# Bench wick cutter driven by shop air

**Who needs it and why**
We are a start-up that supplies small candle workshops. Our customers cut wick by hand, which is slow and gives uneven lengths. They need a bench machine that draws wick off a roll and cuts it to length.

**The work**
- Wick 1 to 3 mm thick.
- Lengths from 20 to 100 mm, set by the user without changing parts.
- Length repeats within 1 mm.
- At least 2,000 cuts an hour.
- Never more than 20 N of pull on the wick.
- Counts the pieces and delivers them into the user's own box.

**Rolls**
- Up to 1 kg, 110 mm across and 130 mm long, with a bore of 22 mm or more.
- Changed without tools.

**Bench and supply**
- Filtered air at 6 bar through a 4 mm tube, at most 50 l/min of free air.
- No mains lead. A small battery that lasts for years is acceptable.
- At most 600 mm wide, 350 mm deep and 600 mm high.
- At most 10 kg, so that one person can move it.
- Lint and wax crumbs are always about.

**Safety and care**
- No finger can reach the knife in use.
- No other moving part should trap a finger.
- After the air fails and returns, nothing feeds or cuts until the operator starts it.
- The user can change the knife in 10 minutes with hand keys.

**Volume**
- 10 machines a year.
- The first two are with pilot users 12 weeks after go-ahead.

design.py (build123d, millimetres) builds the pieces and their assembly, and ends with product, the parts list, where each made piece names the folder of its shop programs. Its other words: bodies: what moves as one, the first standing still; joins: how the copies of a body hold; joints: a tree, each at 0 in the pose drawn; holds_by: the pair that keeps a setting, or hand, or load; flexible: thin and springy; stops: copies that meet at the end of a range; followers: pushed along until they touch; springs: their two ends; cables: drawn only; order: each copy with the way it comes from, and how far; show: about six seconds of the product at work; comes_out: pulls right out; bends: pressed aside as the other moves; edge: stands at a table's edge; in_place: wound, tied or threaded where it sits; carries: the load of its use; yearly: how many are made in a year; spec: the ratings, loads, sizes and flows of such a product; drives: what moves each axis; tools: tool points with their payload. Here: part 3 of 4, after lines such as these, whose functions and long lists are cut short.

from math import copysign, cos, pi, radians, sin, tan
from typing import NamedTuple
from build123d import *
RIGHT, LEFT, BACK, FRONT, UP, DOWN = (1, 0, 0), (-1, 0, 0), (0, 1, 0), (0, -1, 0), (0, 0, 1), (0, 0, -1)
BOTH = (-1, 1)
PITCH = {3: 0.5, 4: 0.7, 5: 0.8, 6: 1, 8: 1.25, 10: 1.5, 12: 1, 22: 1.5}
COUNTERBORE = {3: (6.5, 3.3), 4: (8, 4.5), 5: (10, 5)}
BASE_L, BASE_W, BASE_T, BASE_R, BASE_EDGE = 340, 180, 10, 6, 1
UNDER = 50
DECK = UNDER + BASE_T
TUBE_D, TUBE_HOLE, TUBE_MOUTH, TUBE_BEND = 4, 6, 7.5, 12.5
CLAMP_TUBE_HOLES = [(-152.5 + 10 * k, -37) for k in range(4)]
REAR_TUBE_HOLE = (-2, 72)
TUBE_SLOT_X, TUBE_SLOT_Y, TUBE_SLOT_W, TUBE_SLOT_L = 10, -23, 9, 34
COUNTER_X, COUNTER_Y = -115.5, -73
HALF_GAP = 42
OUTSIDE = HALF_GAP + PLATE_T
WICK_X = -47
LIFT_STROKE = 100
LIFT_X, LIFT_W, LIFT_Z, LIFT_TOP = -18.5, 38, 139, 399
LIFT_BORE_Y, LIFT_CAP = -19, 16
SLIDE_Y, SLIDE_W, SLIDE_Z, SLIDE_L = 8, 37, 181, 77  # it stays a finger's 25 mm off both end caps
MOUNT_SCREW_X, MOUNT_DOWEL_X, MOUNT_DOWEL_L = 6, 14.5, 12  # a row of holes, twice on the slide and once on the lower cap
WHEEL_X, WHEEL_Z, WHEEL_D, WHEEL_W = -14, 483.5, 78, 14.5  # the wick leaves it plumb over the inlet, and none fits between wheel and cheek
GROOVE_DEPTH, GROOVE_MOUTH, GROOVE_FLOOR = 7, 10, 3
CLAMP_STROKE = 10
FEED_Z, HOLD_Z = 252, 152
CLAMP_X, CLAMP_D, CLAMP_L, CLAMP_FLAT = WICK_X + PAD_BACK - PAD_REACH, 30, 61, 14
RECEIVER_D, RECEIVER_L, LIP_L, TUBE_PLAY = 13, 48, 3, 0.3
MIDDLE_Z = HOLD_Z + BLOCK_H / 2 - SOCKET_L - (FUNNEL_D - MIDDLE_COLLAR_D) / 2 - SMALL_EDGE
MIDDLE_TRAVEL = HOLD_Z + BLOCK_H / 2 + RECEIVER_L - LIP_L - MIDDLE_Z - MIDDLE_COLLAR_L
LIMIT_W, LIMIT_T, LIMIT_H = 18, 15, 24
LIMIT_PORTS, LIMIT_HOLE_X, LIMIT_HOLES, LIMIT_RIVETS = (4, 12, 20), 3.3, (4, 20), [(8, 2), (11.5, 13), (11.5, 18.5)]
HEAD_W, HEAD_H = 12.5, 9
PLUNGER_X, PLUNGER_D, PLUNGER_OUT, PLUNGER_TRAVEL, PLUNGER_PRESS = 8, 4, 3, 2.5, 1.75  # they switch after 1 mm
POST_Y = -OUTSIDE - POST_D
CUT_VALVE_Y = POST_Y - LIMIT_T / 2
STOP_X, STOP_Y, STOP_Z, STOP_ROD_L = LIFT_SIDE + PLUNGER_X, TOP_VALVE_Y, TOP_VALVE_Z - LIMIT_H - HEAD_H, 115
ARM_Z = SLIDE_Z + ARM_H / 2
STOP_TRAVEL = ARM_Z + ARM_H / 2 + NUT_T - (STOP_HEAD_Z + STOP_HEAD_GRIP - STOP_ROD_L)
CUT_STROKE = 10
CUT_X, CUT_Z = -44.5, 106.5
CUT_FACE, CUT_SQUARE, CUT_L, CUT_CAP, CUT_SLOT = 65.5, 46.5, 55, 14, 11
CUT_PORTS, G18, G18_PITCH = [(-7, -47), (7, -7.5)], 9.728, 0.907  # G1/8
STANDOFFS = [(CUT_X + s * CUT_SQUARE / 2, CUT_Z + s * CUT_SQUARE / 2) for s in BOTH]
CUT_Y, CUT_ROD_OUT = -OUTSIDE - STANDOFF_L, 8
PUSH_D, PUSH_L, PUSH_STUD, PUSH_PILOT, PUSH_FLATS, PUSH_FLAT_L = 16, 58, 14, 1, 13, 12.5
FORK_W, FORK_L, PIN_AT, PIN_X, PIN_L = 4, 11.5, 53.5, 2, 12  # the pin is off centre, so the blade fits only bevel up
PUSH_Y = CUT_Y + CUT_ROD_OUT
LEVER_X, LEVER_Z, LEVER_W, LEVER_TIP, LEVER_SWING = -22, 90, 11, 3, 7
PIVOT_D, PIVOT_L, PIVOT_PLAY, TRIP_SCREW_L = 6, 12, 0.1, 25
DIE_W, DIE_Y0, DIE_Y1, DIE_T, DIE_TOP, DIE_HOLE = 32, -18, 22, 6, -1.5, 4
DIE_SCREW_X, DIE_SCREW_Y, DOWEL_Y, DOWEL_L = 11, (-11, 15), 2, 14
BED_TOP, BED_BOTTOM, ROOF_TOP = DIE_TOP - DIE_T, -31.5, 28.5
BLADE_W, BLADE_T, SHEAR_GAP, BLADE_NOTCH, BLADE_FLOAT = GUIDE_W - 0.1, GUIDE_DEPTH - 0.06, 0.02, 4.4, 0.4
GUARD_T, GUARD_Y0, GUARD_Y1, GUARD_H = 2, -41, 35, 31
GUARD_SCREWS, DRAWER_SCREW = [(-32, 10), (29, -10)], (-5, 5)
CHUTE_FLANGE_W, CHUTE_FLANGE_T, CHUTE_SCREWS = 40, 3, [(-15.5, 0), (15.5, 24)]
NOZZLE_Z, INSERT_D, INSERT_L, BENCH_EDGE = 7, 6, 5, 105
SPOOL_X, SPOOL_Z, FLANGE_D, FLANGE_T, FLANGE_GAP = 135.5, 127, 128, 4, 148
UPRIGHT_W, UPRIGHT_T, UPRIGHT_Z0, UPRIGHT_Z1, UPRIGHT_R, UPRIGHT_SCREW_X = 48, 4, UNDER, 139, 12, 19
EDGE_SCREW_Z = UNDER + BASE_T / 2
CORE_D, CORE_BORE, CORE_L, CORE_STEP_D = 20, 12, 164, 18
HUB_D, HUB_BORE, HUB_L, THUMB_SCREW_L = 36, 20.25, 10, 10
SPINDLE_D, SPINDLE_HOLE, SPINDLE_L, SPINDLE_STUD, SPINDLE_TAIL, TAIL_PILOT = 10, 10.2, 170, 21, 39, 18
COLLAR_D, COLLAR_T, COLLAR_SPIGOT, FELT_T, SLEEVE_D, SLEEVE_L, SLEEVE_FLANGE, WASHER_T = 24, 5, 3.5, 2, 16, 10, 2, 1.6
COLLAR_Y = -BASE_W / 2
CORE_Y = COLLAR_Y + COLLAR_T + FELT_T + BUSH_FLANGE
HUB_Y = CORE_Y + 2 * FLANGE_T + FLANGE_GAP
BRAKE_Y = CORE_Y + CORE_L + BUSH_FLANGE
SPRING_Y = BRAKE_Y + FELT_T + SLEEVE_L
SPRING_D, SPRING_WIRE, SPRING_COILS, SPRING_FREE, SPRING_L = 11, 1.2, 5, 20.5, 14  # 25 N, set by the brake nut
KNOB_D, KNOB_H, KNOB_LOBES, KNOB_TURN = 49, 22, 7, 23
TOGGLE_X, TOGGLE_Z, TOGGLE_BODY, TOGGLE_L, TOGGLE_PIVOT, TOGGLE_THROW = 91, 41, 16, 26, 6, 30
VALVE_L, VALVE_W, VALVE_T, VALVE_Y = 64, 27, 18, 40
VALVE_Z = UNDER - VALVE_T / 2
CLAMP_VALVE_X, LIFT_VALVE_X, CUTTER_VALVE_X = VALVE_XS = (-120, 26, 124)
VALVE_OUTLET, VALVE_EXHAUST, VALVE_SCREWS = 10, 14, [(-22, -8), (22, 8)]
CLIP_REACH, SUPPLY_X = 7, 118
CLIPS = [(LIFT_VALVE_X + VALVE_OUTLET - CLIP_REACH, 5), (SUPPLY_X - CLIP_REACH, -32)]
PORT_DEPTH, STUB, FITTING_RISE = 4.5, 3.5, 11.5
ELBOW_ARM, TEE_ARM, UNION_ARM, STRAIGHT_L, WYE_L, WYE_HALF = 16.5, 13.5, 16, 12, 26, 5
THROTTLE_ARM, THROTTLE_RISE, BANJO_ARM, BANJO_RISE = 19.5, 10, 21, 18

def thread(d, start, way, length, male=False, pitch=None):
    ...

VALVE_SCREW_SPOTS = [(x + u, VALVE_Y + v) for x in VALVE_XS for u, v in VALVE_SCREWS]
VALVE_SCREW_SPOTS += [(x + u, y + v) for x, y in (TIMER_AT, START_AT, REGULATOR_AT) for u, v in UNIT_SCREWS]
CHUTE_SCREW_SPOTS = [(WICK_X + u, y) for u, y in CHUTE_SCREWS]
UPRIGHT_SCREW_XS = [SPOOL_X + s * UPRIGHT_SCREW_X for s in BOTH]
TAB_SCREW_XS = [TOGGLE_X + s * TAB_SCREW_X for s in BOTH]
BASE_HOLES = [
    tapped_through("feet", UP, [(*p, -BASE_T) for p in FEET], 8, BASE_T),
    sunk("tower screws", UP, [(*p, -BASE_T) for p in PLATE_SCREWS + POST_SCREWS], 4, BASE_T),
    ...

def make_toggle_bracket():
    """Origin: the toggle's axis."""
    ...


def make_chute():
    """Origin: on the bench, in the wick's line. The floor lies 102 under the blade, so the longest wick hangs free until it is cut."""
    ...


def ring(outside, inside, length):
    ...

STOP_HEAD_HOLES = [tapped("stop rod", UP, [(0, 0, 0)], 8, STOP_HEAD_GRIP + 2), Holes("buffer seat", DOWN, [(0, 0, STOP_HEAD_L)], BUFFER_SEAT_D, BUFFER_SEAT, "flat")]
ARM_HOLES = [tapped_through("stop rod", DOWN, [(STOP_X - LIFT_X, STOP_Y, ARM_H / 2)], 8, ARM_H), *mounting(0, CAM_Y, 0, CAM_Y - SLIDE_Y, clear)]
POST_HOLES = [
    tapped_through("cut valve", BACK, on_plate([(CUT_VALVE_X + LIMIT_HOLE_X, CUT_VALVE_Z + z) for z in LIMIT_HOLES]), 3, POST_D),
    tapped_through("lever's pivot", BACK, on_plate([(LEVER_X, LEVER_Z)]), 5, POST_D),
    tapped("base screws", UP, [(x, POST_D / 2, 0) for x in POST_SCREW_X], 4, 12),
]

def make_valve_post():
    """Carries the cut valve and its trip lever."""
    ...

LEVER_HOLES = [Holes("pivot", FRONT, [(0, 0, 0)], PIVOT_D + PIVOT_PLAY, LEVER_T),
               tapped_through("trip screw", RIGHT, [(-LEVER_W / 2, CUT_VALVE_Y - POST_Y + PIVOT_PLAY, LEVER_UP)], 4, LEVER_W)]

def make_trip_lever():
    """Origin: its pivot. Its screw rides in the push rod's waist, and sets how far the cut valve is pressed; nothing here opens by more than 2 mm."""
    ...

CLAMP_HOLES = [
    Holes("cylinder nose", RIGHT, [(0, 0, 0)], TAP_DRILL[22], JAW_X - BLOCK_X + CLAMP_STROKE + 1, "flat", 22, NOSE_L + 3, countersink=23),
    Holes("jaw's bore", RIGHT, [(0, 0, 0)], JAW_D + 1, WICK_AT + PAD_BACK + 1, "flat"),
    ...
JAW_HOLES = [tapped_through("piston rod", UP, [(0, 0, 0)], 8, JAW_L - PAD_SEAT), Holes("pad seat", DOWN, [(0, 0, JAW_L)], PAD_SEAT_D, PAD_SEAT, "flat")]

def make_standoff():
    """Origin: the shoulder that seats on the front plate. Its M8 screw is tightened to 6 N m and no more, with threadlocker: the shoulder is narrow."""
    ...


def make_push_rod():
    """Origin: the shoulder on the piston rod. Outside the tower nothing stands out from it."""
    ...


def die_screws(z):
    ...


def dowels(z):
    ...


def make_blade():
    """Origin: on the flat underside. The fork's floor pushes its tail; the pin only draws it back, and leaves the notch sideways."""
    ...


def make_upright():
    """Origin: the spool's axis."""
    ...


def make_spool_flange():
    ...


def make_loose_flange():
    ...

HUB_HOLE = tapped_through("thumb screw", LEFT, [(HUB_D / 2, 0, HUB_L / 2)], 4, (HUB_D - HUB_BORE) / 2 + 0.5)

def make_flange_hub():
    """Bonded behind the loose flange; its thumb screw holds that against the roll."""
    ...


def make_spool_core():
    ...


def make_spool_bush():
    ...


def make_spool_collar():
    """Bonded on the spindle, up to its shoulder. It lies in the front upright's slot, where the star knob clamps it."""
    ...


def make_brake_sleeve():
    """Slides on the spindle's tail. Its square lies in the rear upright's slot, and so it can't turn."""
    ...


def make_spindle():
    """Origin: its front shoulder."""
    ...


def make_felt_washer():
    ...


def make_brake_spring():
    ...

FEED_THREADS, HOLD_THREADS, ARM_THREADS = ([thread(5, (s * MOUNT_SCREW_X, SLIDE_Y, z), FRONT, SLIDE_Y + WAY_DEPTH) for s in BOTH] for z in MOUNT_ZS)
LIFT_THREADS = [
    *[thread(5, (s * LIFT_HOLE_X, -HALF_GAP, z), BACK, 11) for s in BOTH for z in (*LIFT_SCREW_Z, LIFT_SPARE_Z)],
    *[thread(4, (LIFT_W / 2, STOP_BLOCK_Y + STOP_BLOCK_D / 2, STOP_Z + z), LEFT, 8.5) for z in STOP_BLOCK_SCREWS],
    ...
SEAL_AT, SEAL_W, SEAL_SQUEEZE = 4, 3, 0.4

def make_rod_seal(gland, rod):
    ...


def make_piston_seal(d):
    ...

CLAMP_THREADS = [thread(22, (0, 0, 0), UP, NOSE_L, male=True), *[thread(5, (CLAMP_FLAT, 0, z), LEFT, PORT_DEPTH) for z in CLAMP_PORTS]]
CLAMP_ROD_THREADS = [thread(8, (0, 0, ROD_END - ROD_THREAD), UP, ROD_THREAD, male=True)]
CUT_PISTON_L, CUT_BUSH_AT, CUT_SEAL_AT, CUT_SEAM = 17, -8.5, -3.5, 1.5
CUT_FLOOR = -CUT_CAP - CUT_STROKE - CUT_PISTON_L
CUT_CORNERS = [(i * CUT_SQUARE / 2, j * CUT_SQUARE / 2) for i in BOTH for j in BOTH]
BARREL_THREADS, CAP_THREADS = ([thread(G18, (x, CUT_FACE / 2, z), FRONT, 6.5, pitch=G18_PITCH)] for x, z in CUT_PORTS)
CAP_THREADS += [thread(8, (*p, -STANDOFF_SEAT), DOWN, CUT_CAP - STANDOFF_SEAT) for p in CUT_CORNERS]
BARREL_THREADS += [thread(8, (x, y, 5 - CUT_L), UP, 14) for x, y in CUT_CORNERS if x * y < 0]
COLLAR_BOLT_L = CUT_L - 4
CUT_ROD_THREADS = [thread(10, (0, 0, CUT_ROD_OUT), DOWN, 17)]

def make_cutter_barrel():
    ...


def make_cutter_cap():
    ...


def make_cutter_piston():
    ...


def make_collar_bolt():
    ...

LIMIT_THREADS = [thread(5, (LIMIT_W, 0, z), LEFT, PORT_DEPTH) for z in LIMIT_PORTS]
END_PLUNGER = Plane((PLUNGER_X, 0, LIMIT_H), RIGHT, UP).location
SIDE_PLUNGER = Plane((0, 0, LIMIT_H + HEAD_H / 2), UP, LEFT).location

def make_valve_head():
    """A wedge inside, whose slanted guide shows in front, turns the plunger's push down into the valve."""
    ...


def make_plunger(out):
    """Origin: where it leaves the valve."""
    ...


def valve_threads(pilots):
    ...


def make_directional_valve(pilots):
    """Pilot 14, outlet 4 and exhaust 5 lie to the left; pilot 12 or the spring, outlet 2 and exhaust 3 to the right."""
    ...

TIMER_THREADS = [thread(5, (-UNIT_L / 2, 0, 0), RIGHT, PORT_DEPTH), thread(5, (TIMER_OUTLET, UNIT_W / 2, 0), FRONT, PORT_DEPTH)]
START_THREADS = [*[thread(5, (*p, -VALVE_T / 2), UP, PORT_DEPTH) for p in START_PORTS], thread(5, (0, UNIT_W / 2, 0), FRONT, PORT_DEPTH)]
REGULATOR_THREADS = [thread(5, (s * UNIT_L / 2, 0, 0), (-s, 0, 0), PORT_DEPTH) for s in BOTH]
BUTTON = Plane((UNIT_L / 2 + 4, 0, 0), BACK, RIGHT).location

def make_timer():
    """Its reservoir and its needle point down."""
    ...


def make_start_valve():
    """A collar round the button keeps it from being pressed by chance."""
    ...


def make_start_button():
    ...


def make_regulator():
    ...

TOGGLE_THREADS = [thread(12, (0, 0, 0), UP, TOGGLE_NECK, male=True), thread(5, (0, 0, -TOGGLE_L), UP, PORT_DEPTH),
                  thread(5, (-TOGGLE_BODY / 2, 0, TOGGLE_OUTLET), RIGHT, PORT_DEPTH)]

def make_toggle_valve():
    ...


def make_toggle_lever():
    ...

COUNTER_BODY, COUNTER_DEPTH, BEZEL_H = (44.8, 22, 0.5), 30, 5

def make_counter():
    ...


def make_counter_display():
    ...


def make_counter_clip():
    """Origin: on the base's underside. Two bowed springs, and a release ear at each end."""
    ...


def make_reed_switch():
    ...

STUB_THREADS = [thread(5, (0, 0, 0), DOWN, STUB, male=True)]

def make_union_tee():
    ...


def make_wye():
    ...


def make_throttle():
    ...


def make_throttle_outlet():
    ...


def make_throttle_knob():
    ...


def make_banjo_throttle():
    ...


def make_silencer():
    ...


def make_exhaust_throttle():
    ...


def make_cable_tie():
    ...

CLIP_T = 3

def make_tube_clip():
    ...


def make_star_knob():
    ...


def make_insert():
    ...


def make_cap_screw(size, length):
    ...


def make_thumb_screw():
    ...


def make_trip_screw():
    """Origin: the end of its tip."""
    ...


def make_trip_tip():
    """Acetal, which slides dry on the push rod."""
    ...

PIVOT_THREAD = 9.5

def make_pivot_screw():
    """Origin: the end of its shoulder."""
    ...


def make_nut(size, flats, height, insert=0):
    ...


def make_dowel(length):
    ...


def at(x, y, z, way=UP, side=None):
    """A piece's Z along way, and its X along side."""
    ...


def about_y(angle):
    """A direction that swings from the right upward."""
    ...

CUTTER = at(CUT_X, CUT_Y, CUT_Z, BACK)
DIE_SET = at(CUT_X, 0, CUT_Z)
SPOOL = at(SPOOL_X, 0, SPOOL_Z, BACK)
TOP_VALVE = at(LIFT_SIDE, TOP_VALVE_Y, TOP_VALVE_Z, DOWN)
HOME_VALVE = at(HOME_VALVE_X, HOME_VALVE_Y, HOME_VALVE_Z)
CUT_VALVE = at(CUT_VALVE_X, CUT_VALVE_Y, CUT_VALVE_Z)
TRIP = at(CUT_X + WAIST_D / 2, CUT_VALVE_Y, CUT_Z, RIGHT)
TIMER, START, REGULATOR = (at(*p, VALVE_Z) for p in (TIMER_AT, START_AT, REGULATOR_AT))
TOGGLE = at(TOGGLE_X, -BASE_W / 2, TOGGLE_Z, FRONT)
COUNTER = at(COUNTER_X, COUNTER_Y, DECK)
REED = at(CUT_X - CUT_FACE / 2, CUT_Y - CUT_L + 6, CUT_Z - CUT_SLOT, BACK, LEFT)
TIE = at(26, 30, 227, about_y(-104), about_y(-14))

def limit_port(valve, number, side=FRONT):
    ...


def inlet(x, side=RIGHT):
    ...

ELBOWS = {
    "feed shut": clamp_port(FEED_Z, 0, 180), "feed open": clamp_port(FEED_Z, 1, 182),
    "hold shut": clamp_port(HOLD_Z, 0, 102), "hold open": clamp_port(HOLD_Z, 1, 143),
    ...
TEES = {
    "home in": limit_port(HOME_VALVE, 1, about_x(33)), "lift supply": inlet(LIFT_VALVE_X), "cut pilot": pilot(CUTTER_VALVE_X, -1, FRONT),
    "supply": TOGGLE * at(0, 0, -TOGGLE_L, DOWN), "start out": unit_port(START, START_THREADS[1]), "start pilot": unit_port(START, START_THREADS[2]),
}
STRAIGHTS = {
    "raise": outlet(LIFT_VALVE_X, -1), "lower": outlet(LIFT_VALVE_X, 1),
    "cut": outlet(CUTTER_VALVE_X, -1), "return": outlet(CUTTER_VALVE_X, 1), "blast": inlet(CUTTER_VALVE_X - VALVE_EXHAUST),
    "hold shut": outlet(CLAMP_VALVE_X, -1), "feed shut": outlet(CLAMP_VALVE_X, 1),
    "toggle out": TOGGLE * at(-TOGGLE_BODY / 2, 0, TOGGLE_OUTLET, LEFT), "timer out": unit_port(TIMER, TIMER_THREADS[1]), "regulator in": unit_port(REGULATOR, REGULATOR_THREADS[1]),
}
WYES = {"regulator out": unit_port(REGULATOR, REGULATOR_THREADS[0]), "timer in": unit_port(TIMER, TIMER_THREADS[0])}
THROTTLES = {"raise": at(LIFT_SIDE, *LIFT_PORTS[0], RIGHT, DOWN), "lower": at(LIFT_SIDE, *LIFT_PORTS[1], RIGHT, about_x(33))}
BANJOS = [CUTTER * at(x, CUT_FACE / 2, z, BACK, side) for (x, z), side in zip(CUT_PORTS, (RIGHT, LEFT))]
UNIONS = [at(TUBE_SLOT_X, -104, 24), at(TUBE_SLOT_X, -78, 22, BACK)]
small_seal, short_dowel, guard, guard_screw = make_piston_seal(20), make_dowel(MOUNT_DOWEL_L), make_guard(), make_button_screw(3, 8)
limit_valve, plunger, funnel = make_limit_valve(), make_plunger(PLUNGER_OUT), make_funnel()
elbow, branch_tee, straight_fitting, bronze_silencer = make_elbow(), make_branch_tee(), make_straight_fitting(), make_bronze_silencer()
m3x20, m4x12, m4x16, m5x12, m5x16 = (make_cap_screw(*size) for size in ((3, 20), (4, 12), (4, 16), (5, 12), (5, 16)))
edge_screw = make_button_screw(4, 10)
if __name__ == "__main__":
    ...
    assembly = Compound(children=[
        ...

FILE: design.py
        *[DIE_SET * at(*p) * make_dowel(DOWEL_L) for p in dowels(BED_TOP + 1)],  # Dowel
        *[DIE_SET * at(*p, DOWN) * make_cap_screw(3, 10) for p in die_screws(BED_TOP + COUNTERBORE[3][1])],  # Die screw
        *[DIE_SET * at(x, 0, 0, RIGHT) * guard for x in (-DIE_W / 2 - GUARD_T, DIE_W / 2)],  # Guard
        *[DIE_SET * at(s * (DIE_W / 2 + GUARD_T), *p, (s, 0, 0)) * guard_screw for s in BOTH for p in GUARD_SCREWS],  # Guard screw
        DIE_SET * at(-DIE_W / 2 - GUARD_T, *DRAWER_SCREW, LEFT) * guard_screw,  # Drawer screw-1
        DIE_SET * at(0, 0, DIE_TOP + SHEAR_GAP) * make_blade(),  # Blade-1
        at(CUT_X, PUSH_Y, CUT_Z, BACK, LEFT) * make_push_rod(),  # Push rod-1
        at(CUT_X + PIN_X, PUSH_Y + PIN_AT, CUT_Z - PIN_L / 2) * make_dowel(PIN_L),  # Blade pin-1
        CUTTER * make_cutter_barrel(),  # Cutter barrel-1
        CUTTER * make_cutter_cap(),  # Cutter cap-1
        *[CUTTER * at(x, y, -CUT_L) * make_collar_bolt() for x, y in CUT_CORNERS if x * y > 0],  # Collar bolt
        CUTTER * at(0, 0, CUT_BUSH_AT) * ring(20, 16.05, 5),  # Cutter rod bush-1
        CUTTER * at(0, 0, CUT_SEAL_AT) * make_rod_seal(20, 16),  # Cutter rod seal-1
        CUTTER * make_cutter_piston(),  # Cutter piston-1
        CUTTER * at(0, 0, CUT_FLOOR + SEAL_AT) * make_piston_seal(50),  # Cutter piston seal-1
        *[at(x, -OUTSIDE, z, FRONT) * make_standoff() for x, z in STANDOFFS],  # Standoff
        *[at(x, -HALF_GAP, z, BACK) * make_cap_screw(8, 65) for x, z in STANDOFFS],  # Cutter screw
        at(WICK_X, 0, 0) * make_chute(),  # Chute-1
        ELBOWS["nozzle"] * make_insert(),  # Nozzle insert-1
        *[at(*p, UNDER - CHUTE_FLANGE_T, DOWN) * guard_screw for p in CHUTE_SCREW_SPOTS],  # Chute screw

        *[at(SPOOL_X, y, SPOOL_Z, FRONT) * make_upright() for y in (-BASE_W / 2, BASE_W / 2 + UPRIGHT_T)],  # Upright
        *[at(x, s * (BASE_W / 2 + UPRIGHT_T), EDGE_SCREW_Z, (0, s, 0)) * edge_screw for s in BOTH for x in UPRIGHT_SCREW_XS],  # Upright screw
        SPOOL * at(0, 0, CORE_Y) * make_spool_core(),  # Spool core-1
        SPOOL * at(0, 0, CORE_Y) * make_spool_flange(),  # Spool flange-1
        SPOOL * at(0, 0, HUB_Y - FLANGE_T) * make_loose_flange(),  # Loose flange-1
        SPOOL * at(0, 0, HUB_Y) * make_flange_hub(),  # Flange hub-1
        SPOOL * at(CORE_D / 2 + THUMB_SCREW_L, 0, HUB_Y + HUB_L / 2, RIGHT) * make_thumb_screw(),  # Thumb screw-1
        *[SPOOL * place * make_spool_bush() for place in (at(0, 0, CORE_Y), at(0, 0, CORE_Y + CORE_L, DOWN))],  # Spool bush
        SPOOL * at(0, 0, COLLAR_Y) * make_spool_collar(),  # Spool collar-1
        *[SPOOL * at(0, 0, y) * make_felt_washer() for y in (COLLAR_Y + COLLAR_T, BRAKE_Y)],  # Felt washer
        SPOOL * at(0, 0, BRAKE_Y + FELT_T) * make_brake_sleeve(),  # Brake sleeve-1
        SPOOL * at(0, 0, SPRING_Y) * make_brake_spring(),  # Brake spring-1
        SPOOL * at(0, 0, SPRING_Y + SPRING_L) * ring(16, 8.4, WASHER_T),  # Brake washer-1
        SPOOL * at(0, 0, SPRING_Y + SPRING_L + WASHER_T) * make_nut(8, 13, 6.8, 2.4),  # Brake nut-1
        SPOOL * at(0, 0, COLLAR_Y + COLLAR_T) * make_spindle(),  # Spindle-1
        at(SPOOL_X, COLLAR_Y - UPRIGHT_T, SPOOL_Z, FRONT, about_y(KNOB_TURN)) * make_star_knob(),  # Star knob-1

        TOP_VALVE * limit_valve,  # Top valve-1
        TOP_VALVE * END_PLUNGER * make_plunger(HEAD_H + PLUNGER_PRESS),  # Top plunger-1
        HOME_VALVE * limit_valve,  # Home valve-1
        HOME_VALVE * make_valve_head(),  # Home valve head-1
        HOME_VALVE * SIDE_PLUNGER * at(0, 0, -PLUNGER_PRESS) * plunger,  # Home plunger-1
        at(0, POST_Y, DECK) * make_valve_post(),  # Valve post-1
        CUT_VALVE * limit_valve,  # Cut valve-1
        CUT_VALVE * END_PLUNGER * plunger,  # Cut plunger-1
        at(LEVER_X, POST_Y - PIVOT_PLAY, LEVER_Z) * make_trip_lever(),  # Trip lever-1
        at(LEVER_X, POST_Y, LEVER_Z, FRONT) * make_pivot_screw(),  # Pivot screw-1
        TRIP * make_trip_screw(),  # Trip screw-1
        TRIP * make_trip_tip(),  # Trip tip-1
        at(LEVER_X + LEVER_W / 2, CUT_VALVE_Y, CUT_Z, RIGHT) * make_nut(4, 7, 2),  # Trip nut-1
        *[valve * at(LIMIT_HOLE_X, s * LIMIT_T / 2, z, (0, s, 0)) * m3x20 for valve, s in ((TOP_VALVE, 1), (HOME_VALVE, -1), (CUT_VALVE, -1)) for z in LIMIT_HOLES],  # Limit screw
        *[at(x, VALVE_Y, VALVE_Z) * make_directional_valve(BOTH) for x in (CLAMP_VALVE_X, LIFT_VALVE_X)],  # Memory valve
        at(CUTTER_VALVE_X, VALVE_Y, VALVE_Z) * make_directional_valve([-1]),  # Cutter valve-1
        TIMER * make_timer(),  # Timer-1
        START * make_start_valve(),  # Start valve-1
        START * BUTTON * make_start_button(),  # Start button-1

        REGULATOR * make_regulator(),  # Regulator-1
        *[at(*p, UNDER - VALVE_T + 3, DOWN) * m3x20 for p in VALVE_SCREW_SPOTS],  # Valve screw
        TOGGLE * make_toggle_bracket(),  # Toggle bracket-1
        *[at(x, -BASE_W / 2 - UPRIGHT_T, EDGE_SCREW_Z, FRONT) * edge_screw for x in TAB_SCREW_XS],  # Toggle screw
        TOGGLE * make_toggle_valve(),  # Toggle valve-1
        TOGGLE * at(0, 0, TOGGLE_PIVOT) * Rot(0, -TOGGLE_THROW, 0) * make_toggle_lever(),  # Toggle lever-1
        TOGGLE * at(0, 0, UPRIGHT_T) * make_nut(12, 14, 2.5),  # Panel nut-1
        COUNTER * make_counter(),  # Counter-1
        COUNTER * make_counter_display(),  # Counter display-1
        COUNTER * at(0, 0, -BASE_T) * make_counter_clip(),  # Counter clip-1
        REED * make_reed_switch(),  # Reed switch-1

        *[place * elbow for place in ELBOWS.values()],  # Elbow
        *[place * branch_tee for place in TEES.values()],  # Branch tee
        *[place * straight_fitting for place in STRAIGHTS.values()],  # Straight fitting
        *[place * make_wye() for place in WYES.values()],  # Wye
        *[place * make_union_tee() for place in UNIONS],  # Union tee
        *[place * make_throttle() for place in THROTTLES.values()],  # Throttle
        *[place * make_throttle_outlet() for place in THROTTLES.values()],  # Throttle outlet
        *[place * make_throttle_knob() for place in THROTTLES.values()],  # Throttle knob
        *[place * make_banjo_throttle() for place in BANJOS],  # Banjo throttle
        limit_port(TOP_VALVE, 3) * make_silencer(),  # Silencer-1
        *[limit_port(valve, 3) * bronze_silencer for valve in (HOME_VALVE, CUT_VALVE)],  # Bronze silencer
        *[inlet(x) * bronze_silencer for x in (LIFT_VALVE_X - VALVE_EXHAUST, LIFT_VALVE_X + VALVE_EXHAUST, CUTTER_VALVE_X + VALVE_EXHAUST)],  # Bronze silencer
        *[inlet(CLAMP_VALVE_X + s * VALVE_EXHAUST) * make_exhaust_throttle() for s in BOTH],  # Exhaust throttle
        TIE * make_cable_tie(),  # Cable tie-1
        *[at(*p, UNDER) * make_tube_clip() for p in CLIPS],  # Tube clip
        *[at(*p, UNDER - CLIP_T, DOWN) * m4x12 for p in CLIPS],  # Clip screw
    ])


# ======================================================================== Tubes
def mouth(place, point, way):
    """Where a tube leaves a fitting, and which way."""
    start = (place * Pos(point)).position
    return start, (place * Pos(Vector(point) + way)).position - start


def of_elbow(name):
    return mouth(ELBOWS[name], (ELBOW_ARM, 0, FITTING_RISE), RIGHT)


def of_tee(name, end):
    return mouth(TEES[name], (end * TEE_ARM, 0, FITTING_RISE), (end, 0, 0))


def of_straight(name):
    return mouth(STRAIGHTS[name], (0, 0, STRAIGHT_L), UP)


def of_wye(name, side):
    return mouth(WYES[name], (side * WYE_HALF, 0, WYE_L), UP)


def of_throttle(name):
    return mouth(THROTTLES[name], (THROTTLE_ARM, 0, THROTTLE_RISE), RIGHT)


def of_banjo(number):
    return mouth(BANJOS[number], (BANJO_ARM, 0, BANJO_RISE), RIGHT)


def of_union(number, way):
    return mouth(UNIONS[number], Vector(way) * UNION_ARM, way)


def laid(corners, radius=TUBE_BEND):
    """Straight runs with a bend at each corner."""
    corners = [Vector(c) for c in corners]
    ways = [(b - a).normalized() for a, b in zip(corners, corners[1:])]
    points = [(corners[0], ways[0])]
    for corner, before, after in zip(corners[1:], ways, ways[1:]):
        reach = radius * tan(radians(before.get_angle(after)) / 2)
        points += [(corner - before * reach, before), (corner + after * reach, after)]
    return [["frame", list(p), list(w)] for p, w in [*points, (corners[-1], ways[-1])]]


def tube(finish, start, lead, corners, tail, end):
    """From one fitting to another; it leaves and arrives straight, over lead and tail."""
    (a, out), (b, back) = start, end
    return {"d": TUBE_D, "finish": finish, "through": laid([a, a + out * lead, *corners, b + back * tail, b])}


def loop(body, name, points, number, source):
    """A free loop from a clamp to its hole in the base, and on to the clamp valve or the regulator."""
    start, out = of_elbow(name)
    hole = CLAMP_TUBE_HOLES[number]
    end, back = source
    under = laid([(*hole, DECK - 3), (*hole, VALVE_Z - 2), end + back * 14, end])
    line = [start, *map(Vector, points), Vector(hole[0] - 5, hole[1], DECK + 10), Vector(under[0][1])]
    ways = [((b - a) / (b - a).length ** 2 + (c - b) / (c - b).length ** 2).normalized() for a, b, c in zip(line, line[1:], line[2:])]
    free = [[body if p.Z > FEED_Z - 40 else "frame", list(p), list(w)] for p, w in zip(line[1:], ways)]
    return {"d": TUBE_D, "finish": BLACK, "through": [[body, list(start), list(out)], *free, *under]}


def in_tie(angle, behind, y, z):
    """Down through the cable tie, into the tower behind the stop arm, and through the slot in the base."""
    spot = Rot(0, 0, angle) * Pos(2.5, 0, 0)
    return [*[(TIE * spot * Pos(0, 0, s * 10)).position for s in BOTH], (TUBE_SLOT_X, behind, 175), *[(TUBE_SLOT_X, TUBE_SLOT_Y + y, level) for level in (DECK + 8, z)]]


BLACK, BLUE = "black plastic", "#1e9be8 plastic"
supply_start, _ = of_tee("supply", 1)
reed_start, reed_way = mouth(REED, (2, -2.5, 5), FRONT)
TUBES = [
    loop("carriage", "feed shut", [(-203, -21, 246), (-241, -2, 222), (-273, 22, 166), (-258, 20, 115), (-212, 4, 97), (-156, -20, 84)], 3, of_straight("feed shut")),
    loop("carriage", "feed open", [(-157, -34, 249), (-206, -35, 236), (-239, -37, 184), (-226, -40, 139), (-191, -43, 111), (-160, -41, 88)], 1, of_wye("regulator out", 1)),
    loop("frame", "hold shut", [(-168, -26, 194), (-204, -26, 217), (-232, -28, 203), (-243, -29, 176), (-228, -29, 134), (-191, -31, 108), (-152, -36, 88)], 2, of_straight("hold shut")),
    loop("frame", "hold open", [(-139, -28, 180), (-169, -32, 193), (-200, -28, 179), (-212, -25, 150), (-199, -24, 112), (-173, -30, 87)], 0, of_wye("regulator out", -1)),
    {"d": TUBE_D, "finish": "#c4ccd2 plastic",
     "through": laid([supply_start, (SUPPLY_X, supply_start.Y, VALVE_Z), (SUPPLY_X, 1, VALVE_Z), (172, 2, 46), (200, 22, 47), (226, 10, 28)])},
    tube(BLACK, of_tee("supply", -1), 6, [], 6, of_straight("regulator in")),
    tube(BLUE, of_straight("toggle out"), 6, [], 6, of_union(0, RIGHT)),
    tube(BLACK, of_union(0, UP), 4, [], 18, of_elbow("cut in")),
    tube(BLACK, of_union(0, LEFT), 20, [(-26, -14, 16), (90, -16, 19)], 8, of_elbow("start in")),
    tube(BLUE, of_tee("start out", 1), 13, [], 15, of_tee("start pilot", 1)),
    tube(BLUE, of_tee("start pilot", -1), 9, [(112, -6, 14)], 20, of_elbow("cutter supply")),
    tube(BLUE, of_union(1, RIGHT), 7, [(52, -56, 33), (100, -46, 28)], 8, of_tee("start out", -1)),
    tube(BLACK, of_union(1, LEFT), 13, [(-19, -4, 26), (62, 24, 25)], 20, of_tee("lift supply", 1)),
    tube(BLUE, of_tee("lift supply", -1), 6, [(-60, 65, 38)], 8, of_elbow("clamp supply")),
    tube(BLUE, of_tee("home in", 1), 10, in_tie(190, 32, 4, 22)[:-1], 43, of_union(1, UP)),
    tube(BLUE, of_tee("home in", -1), 18, [], 16, of_elbow("top in")),
    tube(BLUE, of_elbow("top out"), 14, in_tie(70, 26, -4, VALVE_Z)[:-1], 26, of_wye("timer in", 1)),
    tube(BLACK, of_wye("timer in", -1), 6, [(10, -42, 41), (-30, -32, 41), (-76, -30, 41)], 20, of_elbow("feed pilot")),
    tube(BLACK, of_straight("timer out"), 6, [], 6, of_elbow("lower pilot")),
    tube(BLACK, of_elbow("home out"), 29, [*in_tie(310, 40, 12, 33), (74, -2, 33)], 12, of_tee("cut pilot", 1)),
    tube(BLACK, of_tee("cut pilot", -1), 28, [(-70, 82, VALVE_Z), (-115, 79, 28)], 22, of_elbow("hold pilot")),
    tube(BLACK, of_elbow("cut out"), 26, [(20, -113, 37), (20, -70, 36), (-17, -40, 34)], 36, of_elbow("raise pilot")),
    tube(BLACK, of_throttle("raise"), 90, [(TUBE_SLOT_X, TUBE_SLOT_Y - 12.5, z) for z in (90, 30)], 28, of_straight("raise")),
    tube(BLACK, of_throttle("lower"), 96, [(8, 62, 135), (*REAR_TUBE_HOLE, 85), (*REAR_TUBE_HOLE, 14), (36, -13, 14)], 27.5, of_straight("lower")),
    tube(BLACK, of_banjo(0), 6, [(0, -140, 49), (-8, -95, 40), (-8, -25, 19), (40, -24, 14), (100, -6, 12)], 12, of_straight("cut")),
    tube(BLACK, of_banjo(1), 14, [(-73, -99, 29), (-30, -60, 27), (-16, 6, 18), (120, 2, 20)], 13, of_straight("return")),
    tube(BLACK, of_straight("blast"), 14, [(110, 78, 8), (-10, -25, 10)], 5, of_elbow("nozzle")),
    {"d": 2.5, "finish": "grey plastic", "through": laid([reed_start, reed_start + reed_way * 22, (-81, -98, 38), (-80, -78, 33), (COUNTER_X + COUNTER_BODY[0] / 2, -78, 33)], 9)},
]


# ======================================================================== Product
def made(name, material, finish, holes=(), studs=()):
    threads = [*studs, *[thread(h.tap, spot, h.way, h.tap_depth) for h in holes if h.tap for spot in h.spots]]
    return {name: {"folder": name.lower().replace(" ", "_"), "material": material, "finish": finish, **({"threads": threads} if threads else {})}}


def part(unit, material, finish, grams, threads=()):
    return {"bought": unit, "material": material, "finish": finish, "grams": grams, **({"threads": list(threads)} if threads else {})}


def copies(name, *numbers):
    return [f"{name}-{n}" for n in numbers]


def put(names, way, travel=40):
    return {"put": [names] if isinstance(names, str) else names, "from": list(way), "travel": travel}


def air_way(fitting, cylinder, room):
    """From just inside a fitting's mouth to the room at one end of a cylinder."""
    start, way = fitting
    return {"of": "air", "bar": 6, "in": list(start - way * 2), "out": list((cylinder * Pos(room)).position), "bore": 1.5}


def clamp_steps(n):
    """One clamp, built aside: the jaw goes on the rod, and passes through the block's thread with it."""
    cylinder = [f"{name}-{n}" for name in ("Clamp cylinder", "Clamp rod bush", "Clamp rod seal", "Clamp piston", "Clamp piston seal")]
    return [{"put": [f"Clamp block-{n}"]}, put(f"Funnel-{n}", DOWN), put(f"Pad-{2 * n}", LEFT, 70),
            {"group": f"ram {n}", "steps": [{"put": cylinder}, put(f"Jaw nut-{n}", RIGHT), put(f"Jaw-{n}", RIGHT), put(f"Pad-{2 * n - 1}", RIGHT)]},
            put(f"@ram {n}", LEFT, 60), put(f"Nose screw-{n}", UP), put(copies("Elbow", 2 * n - 1, 2 * n), FRONT)]


ALU, SHEET_ALU, TURNED, STAINLESS, STEEL = "aluminium 6061-T6", "aluminium 5052-H32", "stainless steel 303", "stainless steel 304", "mild steel S235"
BRASS, BRONZE, NBR = "brass C360", "phosphor bronze", "rubber NBR"
CLEAR_ALU, BLACK_ALU, GREY_ALU, OLIVE_ALU = "aluminium", "#1d1f23 anodised aluminium", "#4f6270 anodised aluminium", "#8d7c5c anodised aluminium"
BRIGHT, WHITE, IVORY = "stainless steel", "#e9ebea plastic", "#f4f1e2 plastic"
LIFT_UNIT = "rodless pneumatic cylinder with slide guide and end cushions, bore 20, stroke 100, double acting, 6 bar"
CLAMP_UNIT = "round pneumatic cylinder, bore 20, stroke 10, double acting, 6 bar"
CUT_UNIT = "compact pneumatic cylinder ISO 21287, bore 50, stroke 10, double acting, magnetic piston, 6 bar"
TOP_UNIT = "3/2 valve with long plunger, M5, spring return, 8 bar"
HOME_UNIT = "3/2 valve with side plunger head, M5, spring return, 8 bar"
CUT_VALVE_UNIT = "3/2 plunger valve, M5, spring return, 8 bar"
TOGGLE_UNIT = "3/2 toggle valve with detent, M5, panel mounting, 8 bar"
THROTTLE_UNIT = "one-way flow control valve M5 for 4 mm tube, meter-out"
START_UNIT = "3/2 soft-start and dump valve, air pilot and push button, spring return, M5, 200 l/min, 8 bar"
COUNTER_UNIT = "LCD piece counter 48 x 24 with its own 3 V cell, contact input"
TRIP_UNIT = "set screw M4 x 25 with a domed acetal tip"
FOOT_UNIT = "levelling foot 50, stud M8"
BEARING_UNIT = "sealed ball bearing 6202-2RS, 15 x 35 x 11"
LIFT_MOVING = ["Lift slide-1", *copies("Lift piston seal", 1, 2)]
BEARING_OUTER = ["Bearing outer ring-1", "Bearing cage-1", *copies("Bearing seal", 1, 2)]
SPOOL_TURN = 360 * LIFT_STROKE / (pi * CORE_D)
WHEEL_TURN = 360 * LIFT_STROKE / (pi * (WHEEL_D - 2 * GROOVE_DEPTH))

product = {
    "name": "Pneumatic wick cutting machine",
    "yearly": 10,
    "pieces": {
        **made("Base", ALU, "#c98618 anodised aluminium", BASE_HOLES),
        **made("Front plate", ALU, GREY_ALU),
        **made("Rear plate", ALU, GREY_ALU),
        **made("Tower spacer", ALU, CLEAR_ALU),
        **made("Nameplate", STAINLESS, BRIGHT),
        **made("Toggle bracket", SHEET_ALU, CLEAR_ALU),
        **made("Chute", "PETG", BLACK),
        **made("Front bracket", STEEL, "zinc steel"),
        **made("Rear bracket", STEEL, "zinc steel"),
        **made("Wheel", "HDPE", "#3df0a4 plastic"),
        **made("Axle", TURNED, BRIGHT),
        **made("Axle spacer", TURNED, BRIGHT),
        **made("Home cam", STAINLESS, BRIGHT),
        **made("Stop arm", ALU, BLACK_ALU, ARM_HOLES),
        **made("Stop head", TURNED, BRIGHT, STOP_HEAD_HOLES),
        **made("Stop block", ALU, CLEAR_ALU),
        **made("Valve post", ALU, BLACK_ALU, POST_HOLES),
        **made("Trip lever", "acetal (POM)", WHITE, LEVER_HOLES),
        **made("Clamp block", ALU, BLACK_ALU, CLAMP_HOLES),
        **made("Jaw", TURNED, BRIGHT, JAW_HOLES),
        **made("Pad", NBR, "black rubber"),
        **made("Inlet tube", TURNED, BRIGHT),
        **made("Funnel", BRASS, "brass"),
        **made("Feed tube", STAINLESS, BRIGHT),
        **made("Feed collar", TURNED, BRIGHT),
        **made("Middle tube", BRASS, "brass"),
        **made("Receiver tube", TURNED, BRIGHT),
        **made("Standoff", TURNED, BRIGHT),
        **made("Push rod", TURNED, BRIGHT, studs=[thread(10, (0, 0, -PUSH_STUD), UP, PUSH_STUD - PUSH_PILOT, male=True)]),
        **made("Cutter block", ALU, BLACK_ALU),
        **made("Die", "tool steel O1", "steel"),
        **made("Blade", "tool steel O1", "steel"),
        **made("Blade guide", BRONZE, "bronze"),
        **made("Guard", "PC", "clear"),
        **made("Upright", SHEET_ALU, CLEAR_ALU),
        **made("Spool flange", "ABS", IVORY),
        **made("Loose flange", "ABS", IVORY),
        **made("Flange hub", ALU, CLEAR_ALU, [HUB_HOLE]),
        **made("Spool core", ALU, CLEAR_ALU),
        **made("Spool bush", "acetal (POM)", WHITE),
        **made("Spool collar", TURNED, BRIGHT),
        **made("Spindle", TURNED, BRIGHT, studs=[thread(8, (0, 0, -SPINDLE_STUD), UP, SPINDLE_STUD - COLLAR_T - 1, male=True),
                                                 thread(8, (0, 0, SPINDLE_L + SPINDLE_TAIL), DOWN, SPINDLE_TAIL - TAIL_PILOT, male=True)]),
        **made("Felt washer", "felt", "grey felt"),
        **made("Brake sleeve", BRASS, "brass"),
        **made("Brake spring", STAINLESS, BRIGHT),

        "Lift body": part(LIFT_UNIT, ALU, OLIVE_ALU, 910, LIFT_THREADS),
        "Lift plug": part(LIFT_UNIT, STEEL, "grey paint", 1.5),
        "Rating plate": part(LIFT_UNIT, SHEET_ALU, "white paint", 0.3),
        "Lift slide": part(LIFT_UNIT, ALU, BLACK_ALU, 140, FEED_THREADS + ARM_THREADS),
        "Lift piston seal": part(LIFT_UNIT, NBR, "black rubber", 0.6),
        "Lift band": {**part(LIFT_UNIT, "stainless spring steel 301", BRIGHT, 2), "flexible": True},
        "Clamp cylinder": part(CLAMP_UNIT, ALU, CLEAR_ALU, 100, CLAMP_THREADS),
        "Clamp rod bush": part(CLAMP_UNIT, BRONZE, "bronze", 6),
        "Clamp rod seal": part(CLAMP_UNIT, NBR, "black rubber", 0.2),
        "Clamp piston": part(CLAMP_UNIT, STAINLESS, "chrome", 38, CLAMP_ROD_THREADS),
        "Clamp piston seal": part(CLAMP_UNIT, NBR, "black rubber", 0.6),
        "Cutter barrel": part(CUT_UNIT, ALU, CLEAR_ALU, 270, BARREL_THREADS),
        "Cutter cap": part(CUT_UNIT, ALU, CLEAR_ALU, 130, CAP_THREADS),
        "Collar bolt": part(CUT_UNIT, STEEL, "zinc steel", 22, [thread(8, (0, 0, COLLAR_BOLT_L), DOWN, 14, male=True)]),
        "Cutter rod bush": part(CUT_UNIT, BRONZE, "bronze", 5),
        "Cutter rod seal": part(CUT_UNIT, NBR, "black rubber", 0.4),
        "Cutter piston": part(CUT_UNIT, STAINLESS, "chrome", 125, CUT_ROD_THREADS),
        "Cutter piston seal": part(CUT_UNIT, NBR, "black rubber", 1.6),
        "Top valve": part(TOP_UNIT, ALU, BLACK_ALU, 18, LIMIT_THREADS),
        "Top plunger": part(TOP_UNIT, STAINLESS, BRIGHT, 2),
        "Home valve": part(HOME_UNIT, ALU, BLACK_ALU, 18, LIMIT_THREADS),
        "Home valve head": part(HOME_UNIT, "acetal (POM)", WHITE, 2),
        "Home plunger": part(HOME_UNIT, STAINLESS, BRIGHT, 1.3),
        "Cut valve": part(CUT_VALVE_UNIT, ALU, BLACK_ALU, 18, LIMIT_THREADS),
        "Cut plunger": part(CUT_VALVE_UNIT, BRASS, "nickel", 1.3),
        "Memory valve": part("5/2 valve, double air pilot, M5, 200 l/min, 8 bar", ALU, CLEAR_ALU, 80, valve_threads(BOTH)),
        "Cutter valve": part("5/2 valve, air pilot, spring return, M5, 200 l/min, 8 bar", ALU, CLEAR_ALU, 75, valve_threads([-1])),
        "Timer": part("pneumatic on-delay valve with 5 cm3 reservoir and snap action, 0.1 to 3 s, M5, 8 bar", ALU, BLACK_ALU, 40, TIMER_THREADS),
        "Start valve": part(START_UNIT, ALU, BLACK_ALU, 42, START_THREADS),
        "Start button": part(START_UNIT, "acetal (POM)", "green plastic", 1),
        "Regulator": part("miniature relieving pressure regulator, 0.5 to 4 bar, M5, 8 bar", ALU, BLACK_ALU, 40, REGULATOR_THREADS),
        "Toggle valve": part(TOGGLE_UNIT, BRASS, "brass", 50, TOGGLE_THREADS),
        "Toggle lever": part(TOGGLE_UNIT, BRASS, "chrome", 3),
        "Panel nut": part("panel nut M12 x 1, 14 across flats", BRASS, "brass", 1.2, [thread(12, (0, 0, 0), UP, 2.5)]),
        "Counter": part(COUNTER_UNIT, "ABS", "#9aa3a6 plastic", 55),
        "Counter display": part(COUNTER_UNIT, "glass", "#5d7f88 plastic", 1),
        "Counter clip": part("panel mounting clip for a 48 x 24 counter", "acetal (POM)", WHITE, 4),
        "Reed switch": part("reed switch for T-slot with clamp screw and two-core lead, 30 V 0.1 A", "PA6", "#2c5fb0 plastic", 3),
        "Elbow": part("push-in swivel elbow M5 for 4 mm tube", "PBT-GF30", BLACK, 3, STUB_THREADS),
        "Branch tee": part("push-in swivel branch tee M5 for 4 mm tube", "PBT-GF30", BLACK, 4, STUB_THREADS),
        "Straight fitting": part("push-in fitting M5 for 4 mm tube", BRASS, "nickel", 3, STUB_THREADS),
        "Wye": part("push-in swivel Y fitting M5 for 4 mm tube", "PBT-GF30", BLACK, 5, STUB_THREADS),
        "Union tee": part("push-in tee connector for 4 mm tube", "PBT-GF30", BLACK, 4),
        "Throttle": part(THROTTLE_UNIT, BRASS, "nickel", 7, STUB_THREADS),
        "Throttle outlet": part(THROTTLE_UNIT, "PBT-GF30", BLACK, 1),
        "Throttle knob": part(THROTTLE_UNIT, "PBT-GF30", BLUE, 0.3),
        "Exhaust throttle": part("exhaust throttle with silencer and lock nut, M5", BRASS, "brass", 5, STUB_THREADS),
        "Banjo throttle": part("one-way flow control valve G1/8 for 4 mm tube, meter-out", "zinc", "nickel", 22, [thread(G18, (0, 0, 0), DOWN, 5, True, G18_PITCH)]),
        "Silencer": part("porous polyethylene silencer M5", "HDPE", WHITE, 0.5, STUB_THREADS),
        "Bronze silencer": part("sintered bronze silencer M5", BRONZE, "brass", 2, STUB_THREADS),
        "Cable tie": part("cable tie 2.5 x 100", "PA6", BLACK, 0.2),
        "Tube clip": part("screw-on clip for 4 mm tube", "PA6", BLACK, 1),
        "Buffer": part("polyurethane buffer 10 x 3, 90 Shore A", "TPU", "black rubber", 0.3),
        "Pivot screw": part("shoulder screw ISO 7379, 6 x 12, M5", "alloy steel 42CrMo4", "blackened steel", 6.5, [thread(5, (0, 0, 0), DOWN, PIVOT_THREAD, male=True)]),
        "Trip screw": part(TRIP_UNIT, "alloy steel 42CrMo4", "blackened steel", 2.2, [thread(4, (0, 0, 2), UP, TRIP_SCREW_L - 2, male=True)]),
        "Trip tip": part(TRIP_UNIT, "acetal (POM)", WHITE, 0.03),
        "Thumb screw": part("knurled thumb screw M4 x 10", BRASS, "nickel", 5, [thread(4, (0, 0, 0), DOWN, THUMB_SCREW_L, male=True)]),
        "Foot": part(FOOT_UNIT, "PA6-GF30", BLACK, 28),
        "Foot stud": part(FOOT_UNIT, STEEL, "zinc steel", 24, [thread(8, (0, 0, 27), UP, DECK - 27, male=True)]),
        "Star knob": part("seven-lobed star knob 50 with brass bush M8", "PA6-GF30", BLACK, 32, [thread(8, (0, 0, 0), UP, 15)]),
        "Bearing outer ring": part(BEARING_UNIT, "bearing steel 100Cr6", "chrome", 19),
        "Bearing inner ring": part(BEARING_UNIT, "bearing steel 100Cr6", "chrome", 15),
        "Bearing cage": part(BEARING_UNIT, "bearing steel 100Cr6", "steel", 9),
        "Bearing seal": part(BEARING_UNIT, NBR, "black rubber", 0.5),
        **{name: {"bought": size, "finish": "zinc steel"} for size, names in {
            "ISO4762 M3x10": ["Die screw"],
            "ISO4762 M3x20": ["Valve screw"],
            "ISO4762 M4x12": ["Clip screw"],
            "ISO4762 M4x16": ["Base screw", "Stop block screw"],
            "ISO4762 M5x12": ["Lift screw", "Bracket screw", "Clamp screw"],
            "ISO4762 M5x16": ["Spacer screw", "Cutter block screw"],
            "ISO4762 M6x30": ["Axle screw"],
            "ISO4762 M8x65": ["Cutter screw"],
            "ISO7380 M3x8": ["Guard screw", "Drawer screw", "Chute screw"],
            "ISO7380 M4x10": ["Upright screw", "Toggle screw"],
            "ISO7380 M5x40": ["Arm screw"],
            f"ROD M8x{STOP_ROD_L}": ["Stop rod"],
            "ISO4026 M4x5": ["Nose screw"],  # has a brass tip, to spare the nose's thread
            "ISO4035 M4": ["Trip nut"],
            "ISO4035 M8": ["Foot nut", "Jaw nut", "Stop nut", "Head nut"],
            "ISO7040 M6": ["Axle nut"],
            "ISO7040 M8": ["Brake nut"],
            "ISO7089 M5": ["Arm washer"],
            "ISO7089 M8": ["Brake washer"],
        }.items() for name in names},
        "Nozzle insert": {"bought": f"INSERT M5x{INSERT_L}", "finish": "brass"},
        "Limit screw": {"bought": "ISO4762 M3x20", "finish": "blackened steel"},
        **{name: {"bought": f"ISO2338 4x{length}", "finish": "steel"}
           for name, length in (("Dowel", DOWEL_L), ("Blade pin", PIN_L), ("Lift dowel", MOUNT_DOWEL_L), ("Block dowel", MOUNT_DOWEL_L))},
    },
    "bodies": {
        "frame": [],
        "carriage": [*LIFT_MOVING, *copies("Lift dowel", 1, 2, 5, 6), "Stop arm-1", "Home cam-1", *copies("Arm washer", 1, 2), *copies("Arm screw", 1, 2),
                     "Stop nut-1", "Clamp block-1", "Clamp cylinder-1", "Clamp rod bush-1", "Clamp rod seal-1", "Pad-2", "Inlet tube-1", "Funnel-1", "Feed tube-1",
                     "Feed collar-1", "Nose screw-1", *copies("Clamp screw", 1, 2), *copies("Elbow", 1, 2)],
        "length stop": ["Stop rod-1", "Stop head-1", "Head nut-1", "Buffer-1"],
        "middle tube": ["Middle tube-1"],
        "wheel": ["Wheel-1", *BEARING_OUTER],
        "feed jaw": ["Clamp piston-1", "Clamp piston seal-1", "Jaw nut-1", "Jaw-1", "Pad-1"],
        "hold jaw": ["Clamp piston-2", "Clamp piston seal-2", "Jaw nut-2", "Jaw-2", "Pad-3"],
        "knife": ["Cutter piston-1", "Cutter piston seal-1", "Push rod-1", "Blade pin-1", "Blade-1"],
        "trip lever": ["Trip lever-1", "Trip screw-1", "Trip tip-1", "Trip nut-1"],
        "spool": ["Spool core-1", "Spool flange-1", "Loose flange-1", "Flange hub-1", "Thumb screw-1", *copies("Spool bush", 1, 2)],
        "top plunger": ["Top plunger-1"],
        "home plunger": ["Home plunger-1"],
        "cut plunger": ["Cut plunger-1"],
        "toggle": ["Toggle lever-1"],
        "start button": ["Start button-1"],
    },
    "joins": [
        ["Nameplate-1", "Base-1", "glue"],
        ["Bearing outer ring-1", "Wheel-1", "snap"],
        ["Inlet tube-1", "Clamp block-1", "press"], ["Receiver tube-1", "Clamp block-2", "press"],
        *[[f"Funnel-{n}", f"Clamp block-{n}", "press"] for n in (1, 2)],
        ["Feed tube-1", "Funnel-1", "glue"], ["Feed collar-1", "Feed tube-1", "glue"],
        ["Pad-1", "Jaw-1", "glue"], ["Pad-2", "Clamp block-1", "glue"], ["Pad-3", "Jaw-2", "glue"], ["Pad-4", "Clamp block-2", "glue"],
        ["Stop head-1", "Stop rod-1", "glue"], ["Buffer-1", "Stop head-1", "glue"],
        ["Blade pin-1", "Push rod-1", "press"], ["Nozzle insert-1", "Chute-1", "press"],
        # The push rod and the screws into metal on carriage and stop block have threadlocker, which is not listed
        *[[f"{name}-{n}", seat, "press"] for name, seat in (("Dowel", "Blade guide-1"), ("Block dowel", "Cutter block-1")) for n in (1, 2)],
        *[[f"Lift dowel-{n}", "Lift body-1" if n in (3, 4) else "Lift slide-1", "press"] for n in range(1, 7)],
        ["Spool collar-1", "Spindle-1", "glue"], ["Felt washer-1", "Spool collar-1", "glue"], ["Felt washer-2", "Brake sleeve-1", "glue"],
        ["Spool flange-1", "Spool core-1", "glue"], ["Loose flange-1", "Flange hub-1", "glue"],
        *[[f"Spool bush-{n}", "Spool core-1", "press"] for n in (1, 2)],
        # Bought units, and what mounts them
        ["Lift plug-1", "Lift body-1", "press"], ["Home valve head-1", "Home valve-1", "press"], ["Trip tip-1", "Trip screw-1", "press"],
        ["Rating plate-1", "Lift body-1", "glue"], ["Counter display-1", "Counter-1", "glue"], ["Cutter rod bush-1", "Cutter cap-1", "press"],
        *[[f"Clamp rod bush-{n}", f"Clamp cylinder-{n}", "press"] for n in (1, 2)],
        *[[f"Throttle {name}-{n}", f"Throttle-{n}", "press"] for name in ("knob", "outlet") for n in (1, 2)],  # an outlet swivels
        ["Counter clip-1", "Counter-1", "clamp"],  # it ratchets on ribs of the case
        ["Reed switch-1", "Cutter barrel-1", "clamp"],  # by its own grub screw, which is left out
    ],
    "joints": [
        # The tower's sides are open: on the right the length stop can pinch, with 188 N at most.
        {"name": "lift", "type": "slide", "on": "frame", "moves": "carriage", "at": [LIFT_X, LIFT_BORE_Y, SLIDE_Z + SLIDE_L / 2], "axis": UP, "range": [0, LIFT_STROKE]},
        {"name": "middle tube", "type": "slide", "on": "frame", "moves": "middle tube", "at": [WICK_X, 0, MIDDLE_Z + RECEIVER_L], "axis": UP, "range": [0, MIDDLE_TRAVEL]},
        # Sets the cut from 100 down to 20 mm, 1.25 mm a turn; the lift's range shortens by as much. Turned further, the rod comes out.
        {"name": "length stop", "type": "screw", "on": "carriage", "moves": "length stop", "at": [STOP_X, STOP_Y, ARM_Z], "axis": UP, "pitch": PITCH[8],
         "range": [0, 360 * STOP_TRAVEL / PITCH[8]], "holds_by": ["Stop nut-1", "Stop rod-1"], "comes_out": True},
        {"name": "wheel", "type": "hinge", "on": "frame", "moves": "wheel", "at": [WHEEL_X, 0, WHEEL_Z], "axis": FRONT},
        {"name": "feed clamp", "type": "slide", "on": "carriage", "moves": "feed jaw", "at": [CLAMP_X, 0, FEED_Z], "axis": RIGHT, "range": [0, CLAMP_STROKE]},
        {"name": "hold clamp", "type": "slide", "on": "frame", "moves": "hold jaw", "at": [CLAMP_X, 0, HOLD_Z], "axis": RIGHT, "range": [0, CLAMP_STROKE]},
        {"name": "cutter", "type": "slide", "on": "frame", "moves": "knife", "at": [CUT_X, CUT_Y, CUT_Z], "axis": BACK, "range": [0, CUT_STROKE]},
        {"name": "spool", "type": "hinge", "on": "frame", "moves": "spool", "at": [SPOOL_X, 0, SPOOL_Z], "axis": FRONT, "holds_by": ["Felt washer-2", "Spool bush-2"]},
        {"name": "top plunger", "type": "slide", "on": "frame", "moves": "top plunger", "at": (TOP_VALVE * END_PLUNGER).position, "axis": UP, "range": [0, PLUNGER_TRAVEL]},
        {"name": "home plunger", "type": "slide", "on": "frame", "moves": "home plunger", "at": (HOME_VALVE * SIDE_PLUNGER).position, "axis": RIGHT,
         "range": [-PLUNGER_PRESS, PLUNGER_TRAVEL - PLUNGER_PRESS]},
        {"name": "trip lever", "type": "hinge", "on": "frame", "moves": "trip lever", "at": [LEVER_X, POST_Y - PIVOT_L / 2, LEVER_Z], "axis": BACK, "range": [0, LEVER_SWING]},
        {"name": "cut plunger", "type": "slide", "on": "frame", "moves": "cut plunger", "at": (CUT_VALVE * END_PLUNGER).position, "axis": DOWN, "range": [0, PLUNGER_TRAVEL]},
        {"name": "start button", "type": "slide", "on": "frame", "moves": "start button", "at": (START * BUTTON).position, "axis": LEFT, "range": [0, PLUNGER_TRAVEL]},
        {"name": "toggle", "type": "hinge", "on": "frame", "moves": "toggle", "at": (TOGGLE * Pos(0, 0, TOGGLE_PIVOT)).position, "axis": UP, "range": [0, 2 * TOGGLE_THROW],
         "holds_by": ["Toggle lever-1", "Toggle valve-1"]},  # by the valve's own detent, which is left out
    ],
    "stops": [
        {"joint": "lift", "at": 0, "between": ["Lift slide-1", "Lift body-1"]},
        {"joint": "lift", "at": LIFT_STROKE, "between": ["Buffer-1", "Stop block-1"]},
        *[{"joint": name, "at": end, "between": [f"Clamp piston-{n}", f"Clamp cylinder-{n}"]} for n, name in ((1, "feed clamp"), (2, "hold clamp")) for end in (0, CLAMP_STROKE)],
        {"joint": "cutter", "at": 0, "between": ["Cutter piston-1", "Cutter barrel-1"]},
        {"joint": "cutter", "at": CUT_STROKE, "between": ["Cutter piston-1", "Cutter cap-1"]},
    ],
    "followers": [  # each plunger is pushed out by its valve's own spring, which is left out
        {"joint": "top plunger", "between": ["Top plunger-1", "Buffer-1"], "toward": -1},
        {"joint": "home plunger", "between": ["Home plunger-1", "Home cam-1"], "toward": -1},
        {"joint": "trip lever", "between": ["Trip tip-1", "Push rod-1"], "toward": -1},
        {"joint": "cut plunger", "between": ["Cut plunger-1", "Trip lever-1"], "toward": -1},
        {"joint": "middle tube", "between": ["Middle tube-1", "Feed collar-1"], "toward": -1},
    ],
    "bends": [["Lift band-1", "Lift slide-1"]],
    # Peak: the piston's area at 6 bar. Rated: less the lift's seal friction, the clamps' air spring and the cutter's rod.
    "drives": [
        {"joint": "lift", "by": ["Lift body-1", "Lift slide-1"], "rated": 141, "peak": 188, "speed": 250},
        {"joint": "feed clamp", "by": ["Clamp cylinder-1", "Clamp piston-1"], "rated": 148, "peak": 188, "speed": 100},
        {"joint": "hold clamp", "by": ["Clamp cylinder-2", "Clamp piston-2"], "rated": 148, "peak": 188, "speed": 100},
        {"joint": "cutter", "by": ["Cutter barrel-1", "Cutter piston-1"], "rated": 1057, "peak": 1178, "speed": 100},
    ],

    "tools": [{"on": "Clamp block-1", "at": [WICK_X, 0, FEED_Z], "payload_kg": 4}],  # twice the wick's pull of 20 N
    "springs": [{"copy": "Brake spring-1", "from": ["frame", [SPOOL_X, SPRING_Y, SPOOL_Z]], "to": ["frame", [SPOOL_X, SPRING_Y + SPRING_L, SPOOL_Z]]}],
    "edge": [0, 1, BENCH_EDGE],  # the cut wicks drop into a box behind the bench
    # Air, 6 bar and 40 l/min from the workshop's filter and regulator, comes by the pale tube to a tee on the toggle valve.
    # Tee > regulator, 1.5 bar > the rod sides of both clamps. It is their spring: with the toggle off, both stand open for threading.
    # Toggle valve > cut valve, and start valve. Its button lets the air in slowly, and its outlet then holds its own pilot; when the toggle is
    #   off or the supply fails it drops out and vents all drives, until it is pressed again. It opens fully at 2 bar, before any pilot switches.
    # Start valve > cutter, lift and clamp valve; home and top valve.
    # Home valve > cutter valve (cut) and clamp valve (hold). Cut valve > lift valve (raise); the cutter valve springs back, and its
    #   exhaust blows the cut wick out of the chute. Top valve > clamp valve (feed) and, 0.2 s later through the timer, lift valve (lower).
    # Clamp valve > the cap side of one clamp or the other. Its exhausts are throttled: one shuts in 0.1 s, before the other has sunk to
    #   1.3 bar and lets go. Lift valve and cutter valve > a meter-out throttle at each port.
    # Electric: only the counter's own 3 V cell, some microamps > two-core lead > reed switch on the cutter > back.
    "cables": TUBES,
    "order": [
        {"put": ["Base-1"]},
        put("Front plate-1", UP), put(copies("Base screw", 1, 2, 3), DOWN),
        {"group": "cutter block", "steps": [
            {"put": ["Cutter block-1"]}, put(copies("Block dowel", 1, 2), FRONT), put("Guard-2", RIGHT), put(copies("Guard screw", 3, 4), RIGHT)]},
        put("@cutter block", BACK), put(copies("Cutter block screw", 1, 2), FRONT),
        {"group": "cutter", "steps": [
            {"put": ["Cutter barrel-1", "Cutter cap-1", *copies("Collar bolt", 1, 2), "Cutter rod bush-1", "Cutter rod seal-1", "Cutter piston-1", "Cutter piston seal-1"]},
            {"group": "push rod", "steps": [{"put": ["Push rod-1"]}, put("Blade pin-1", UP)]}, put("@push rod", BACK),
            put(copies("Banjo throttle", 1, 2), DOWN), put("Reed switch-1", FRONT)]},
        put(copies("Standoff", 1, 2), FRONT), put("@cutter", FRONT, 80), put(copies("Cutter screw", 1, 2), BACK, 170),
        {"group": "die set", "steps": [
            {"put": ["Blade guide-1"]}, put(copies("Dowel", 1, 2), DOWN), put("Die-1", DOWN), put(copies("Die screw", 1, 2, 3, 4), DOWN),
            put("Guard-1", LEFT), put("Drawer screw-1", LEFT), put("Blade-1", FRONT)]},
        {"group": "lift", "steps": [
            {"put": ["Lift body-1", "Lift plug-1", "Rating plate-1", "Lift band-1", *LIFT_MOVING]}, put(copies("Lift dowel", *range(1, 7)), BACK),
            put("Stop block-1", RIGHT), put(copies("Stop block screw", 1, 2), RIGHT),
            put(["Top valve-1", "Top plunger-1"], UP, 70), put(copies("Limit screw", 1, 2), FRONT),
            put(copies("Elbow", 5, 6), RIGHT), put("Silencer-1", RIGHT),
            *[put([f"Throttle-{n}", f"Throttle outlet-{n}", f"Throttle knob-{n}"], RIGHT) for n in (1, 2)]]},
        put("@lift", BACK, 100), put(copies("Lift screw", 1, 2, 3, 4), FRONT),
        {"group": "clamps", "steps": [
            *clamp_steps(2),
            {"group": "telescope", "steps": [{"put": ["Feed tube-1"]}, put("Feed collar-1", DOWN), put("Middle tube-1", UP, 90), put("Receiver tube-1", UP, 90)]},
            put("@telescope", UP), {"group": "feed clamp", "steps": [*clamp_steps(1), put("Inlet tube-1", UP)]}, put("@feed clamp", UP)]},
        put("@clamps", BACK, 90), put(copies("Clamp screw", 1, 2, 3, 4), BACK),
        {"group": "stop arm", "steps": [
            {"put": ["Stop rod-1"]}, put("Stop nut-1", UP), put("Head nut-1", UP), put("Stop head-1", UP), put("Buffer-1", UP), put("Stop arm-1", DOWN, 100)]},
        {"put": ["@stop arm"], "path": [[0, 8, 0], [60, 0, 0]]},
        put("Home cam-1", BACK), put(copies("Arm washer", 1, 2), BACK), put(copies("Arm screw", 1, 2), BACK, 50),
        put("Rear bracket-1", BACK), put(copies("Bracket screw", 3, 4), BACK), put("Front bracket-1", UP), put(copies("Bracket screw", 1, 2), UP),
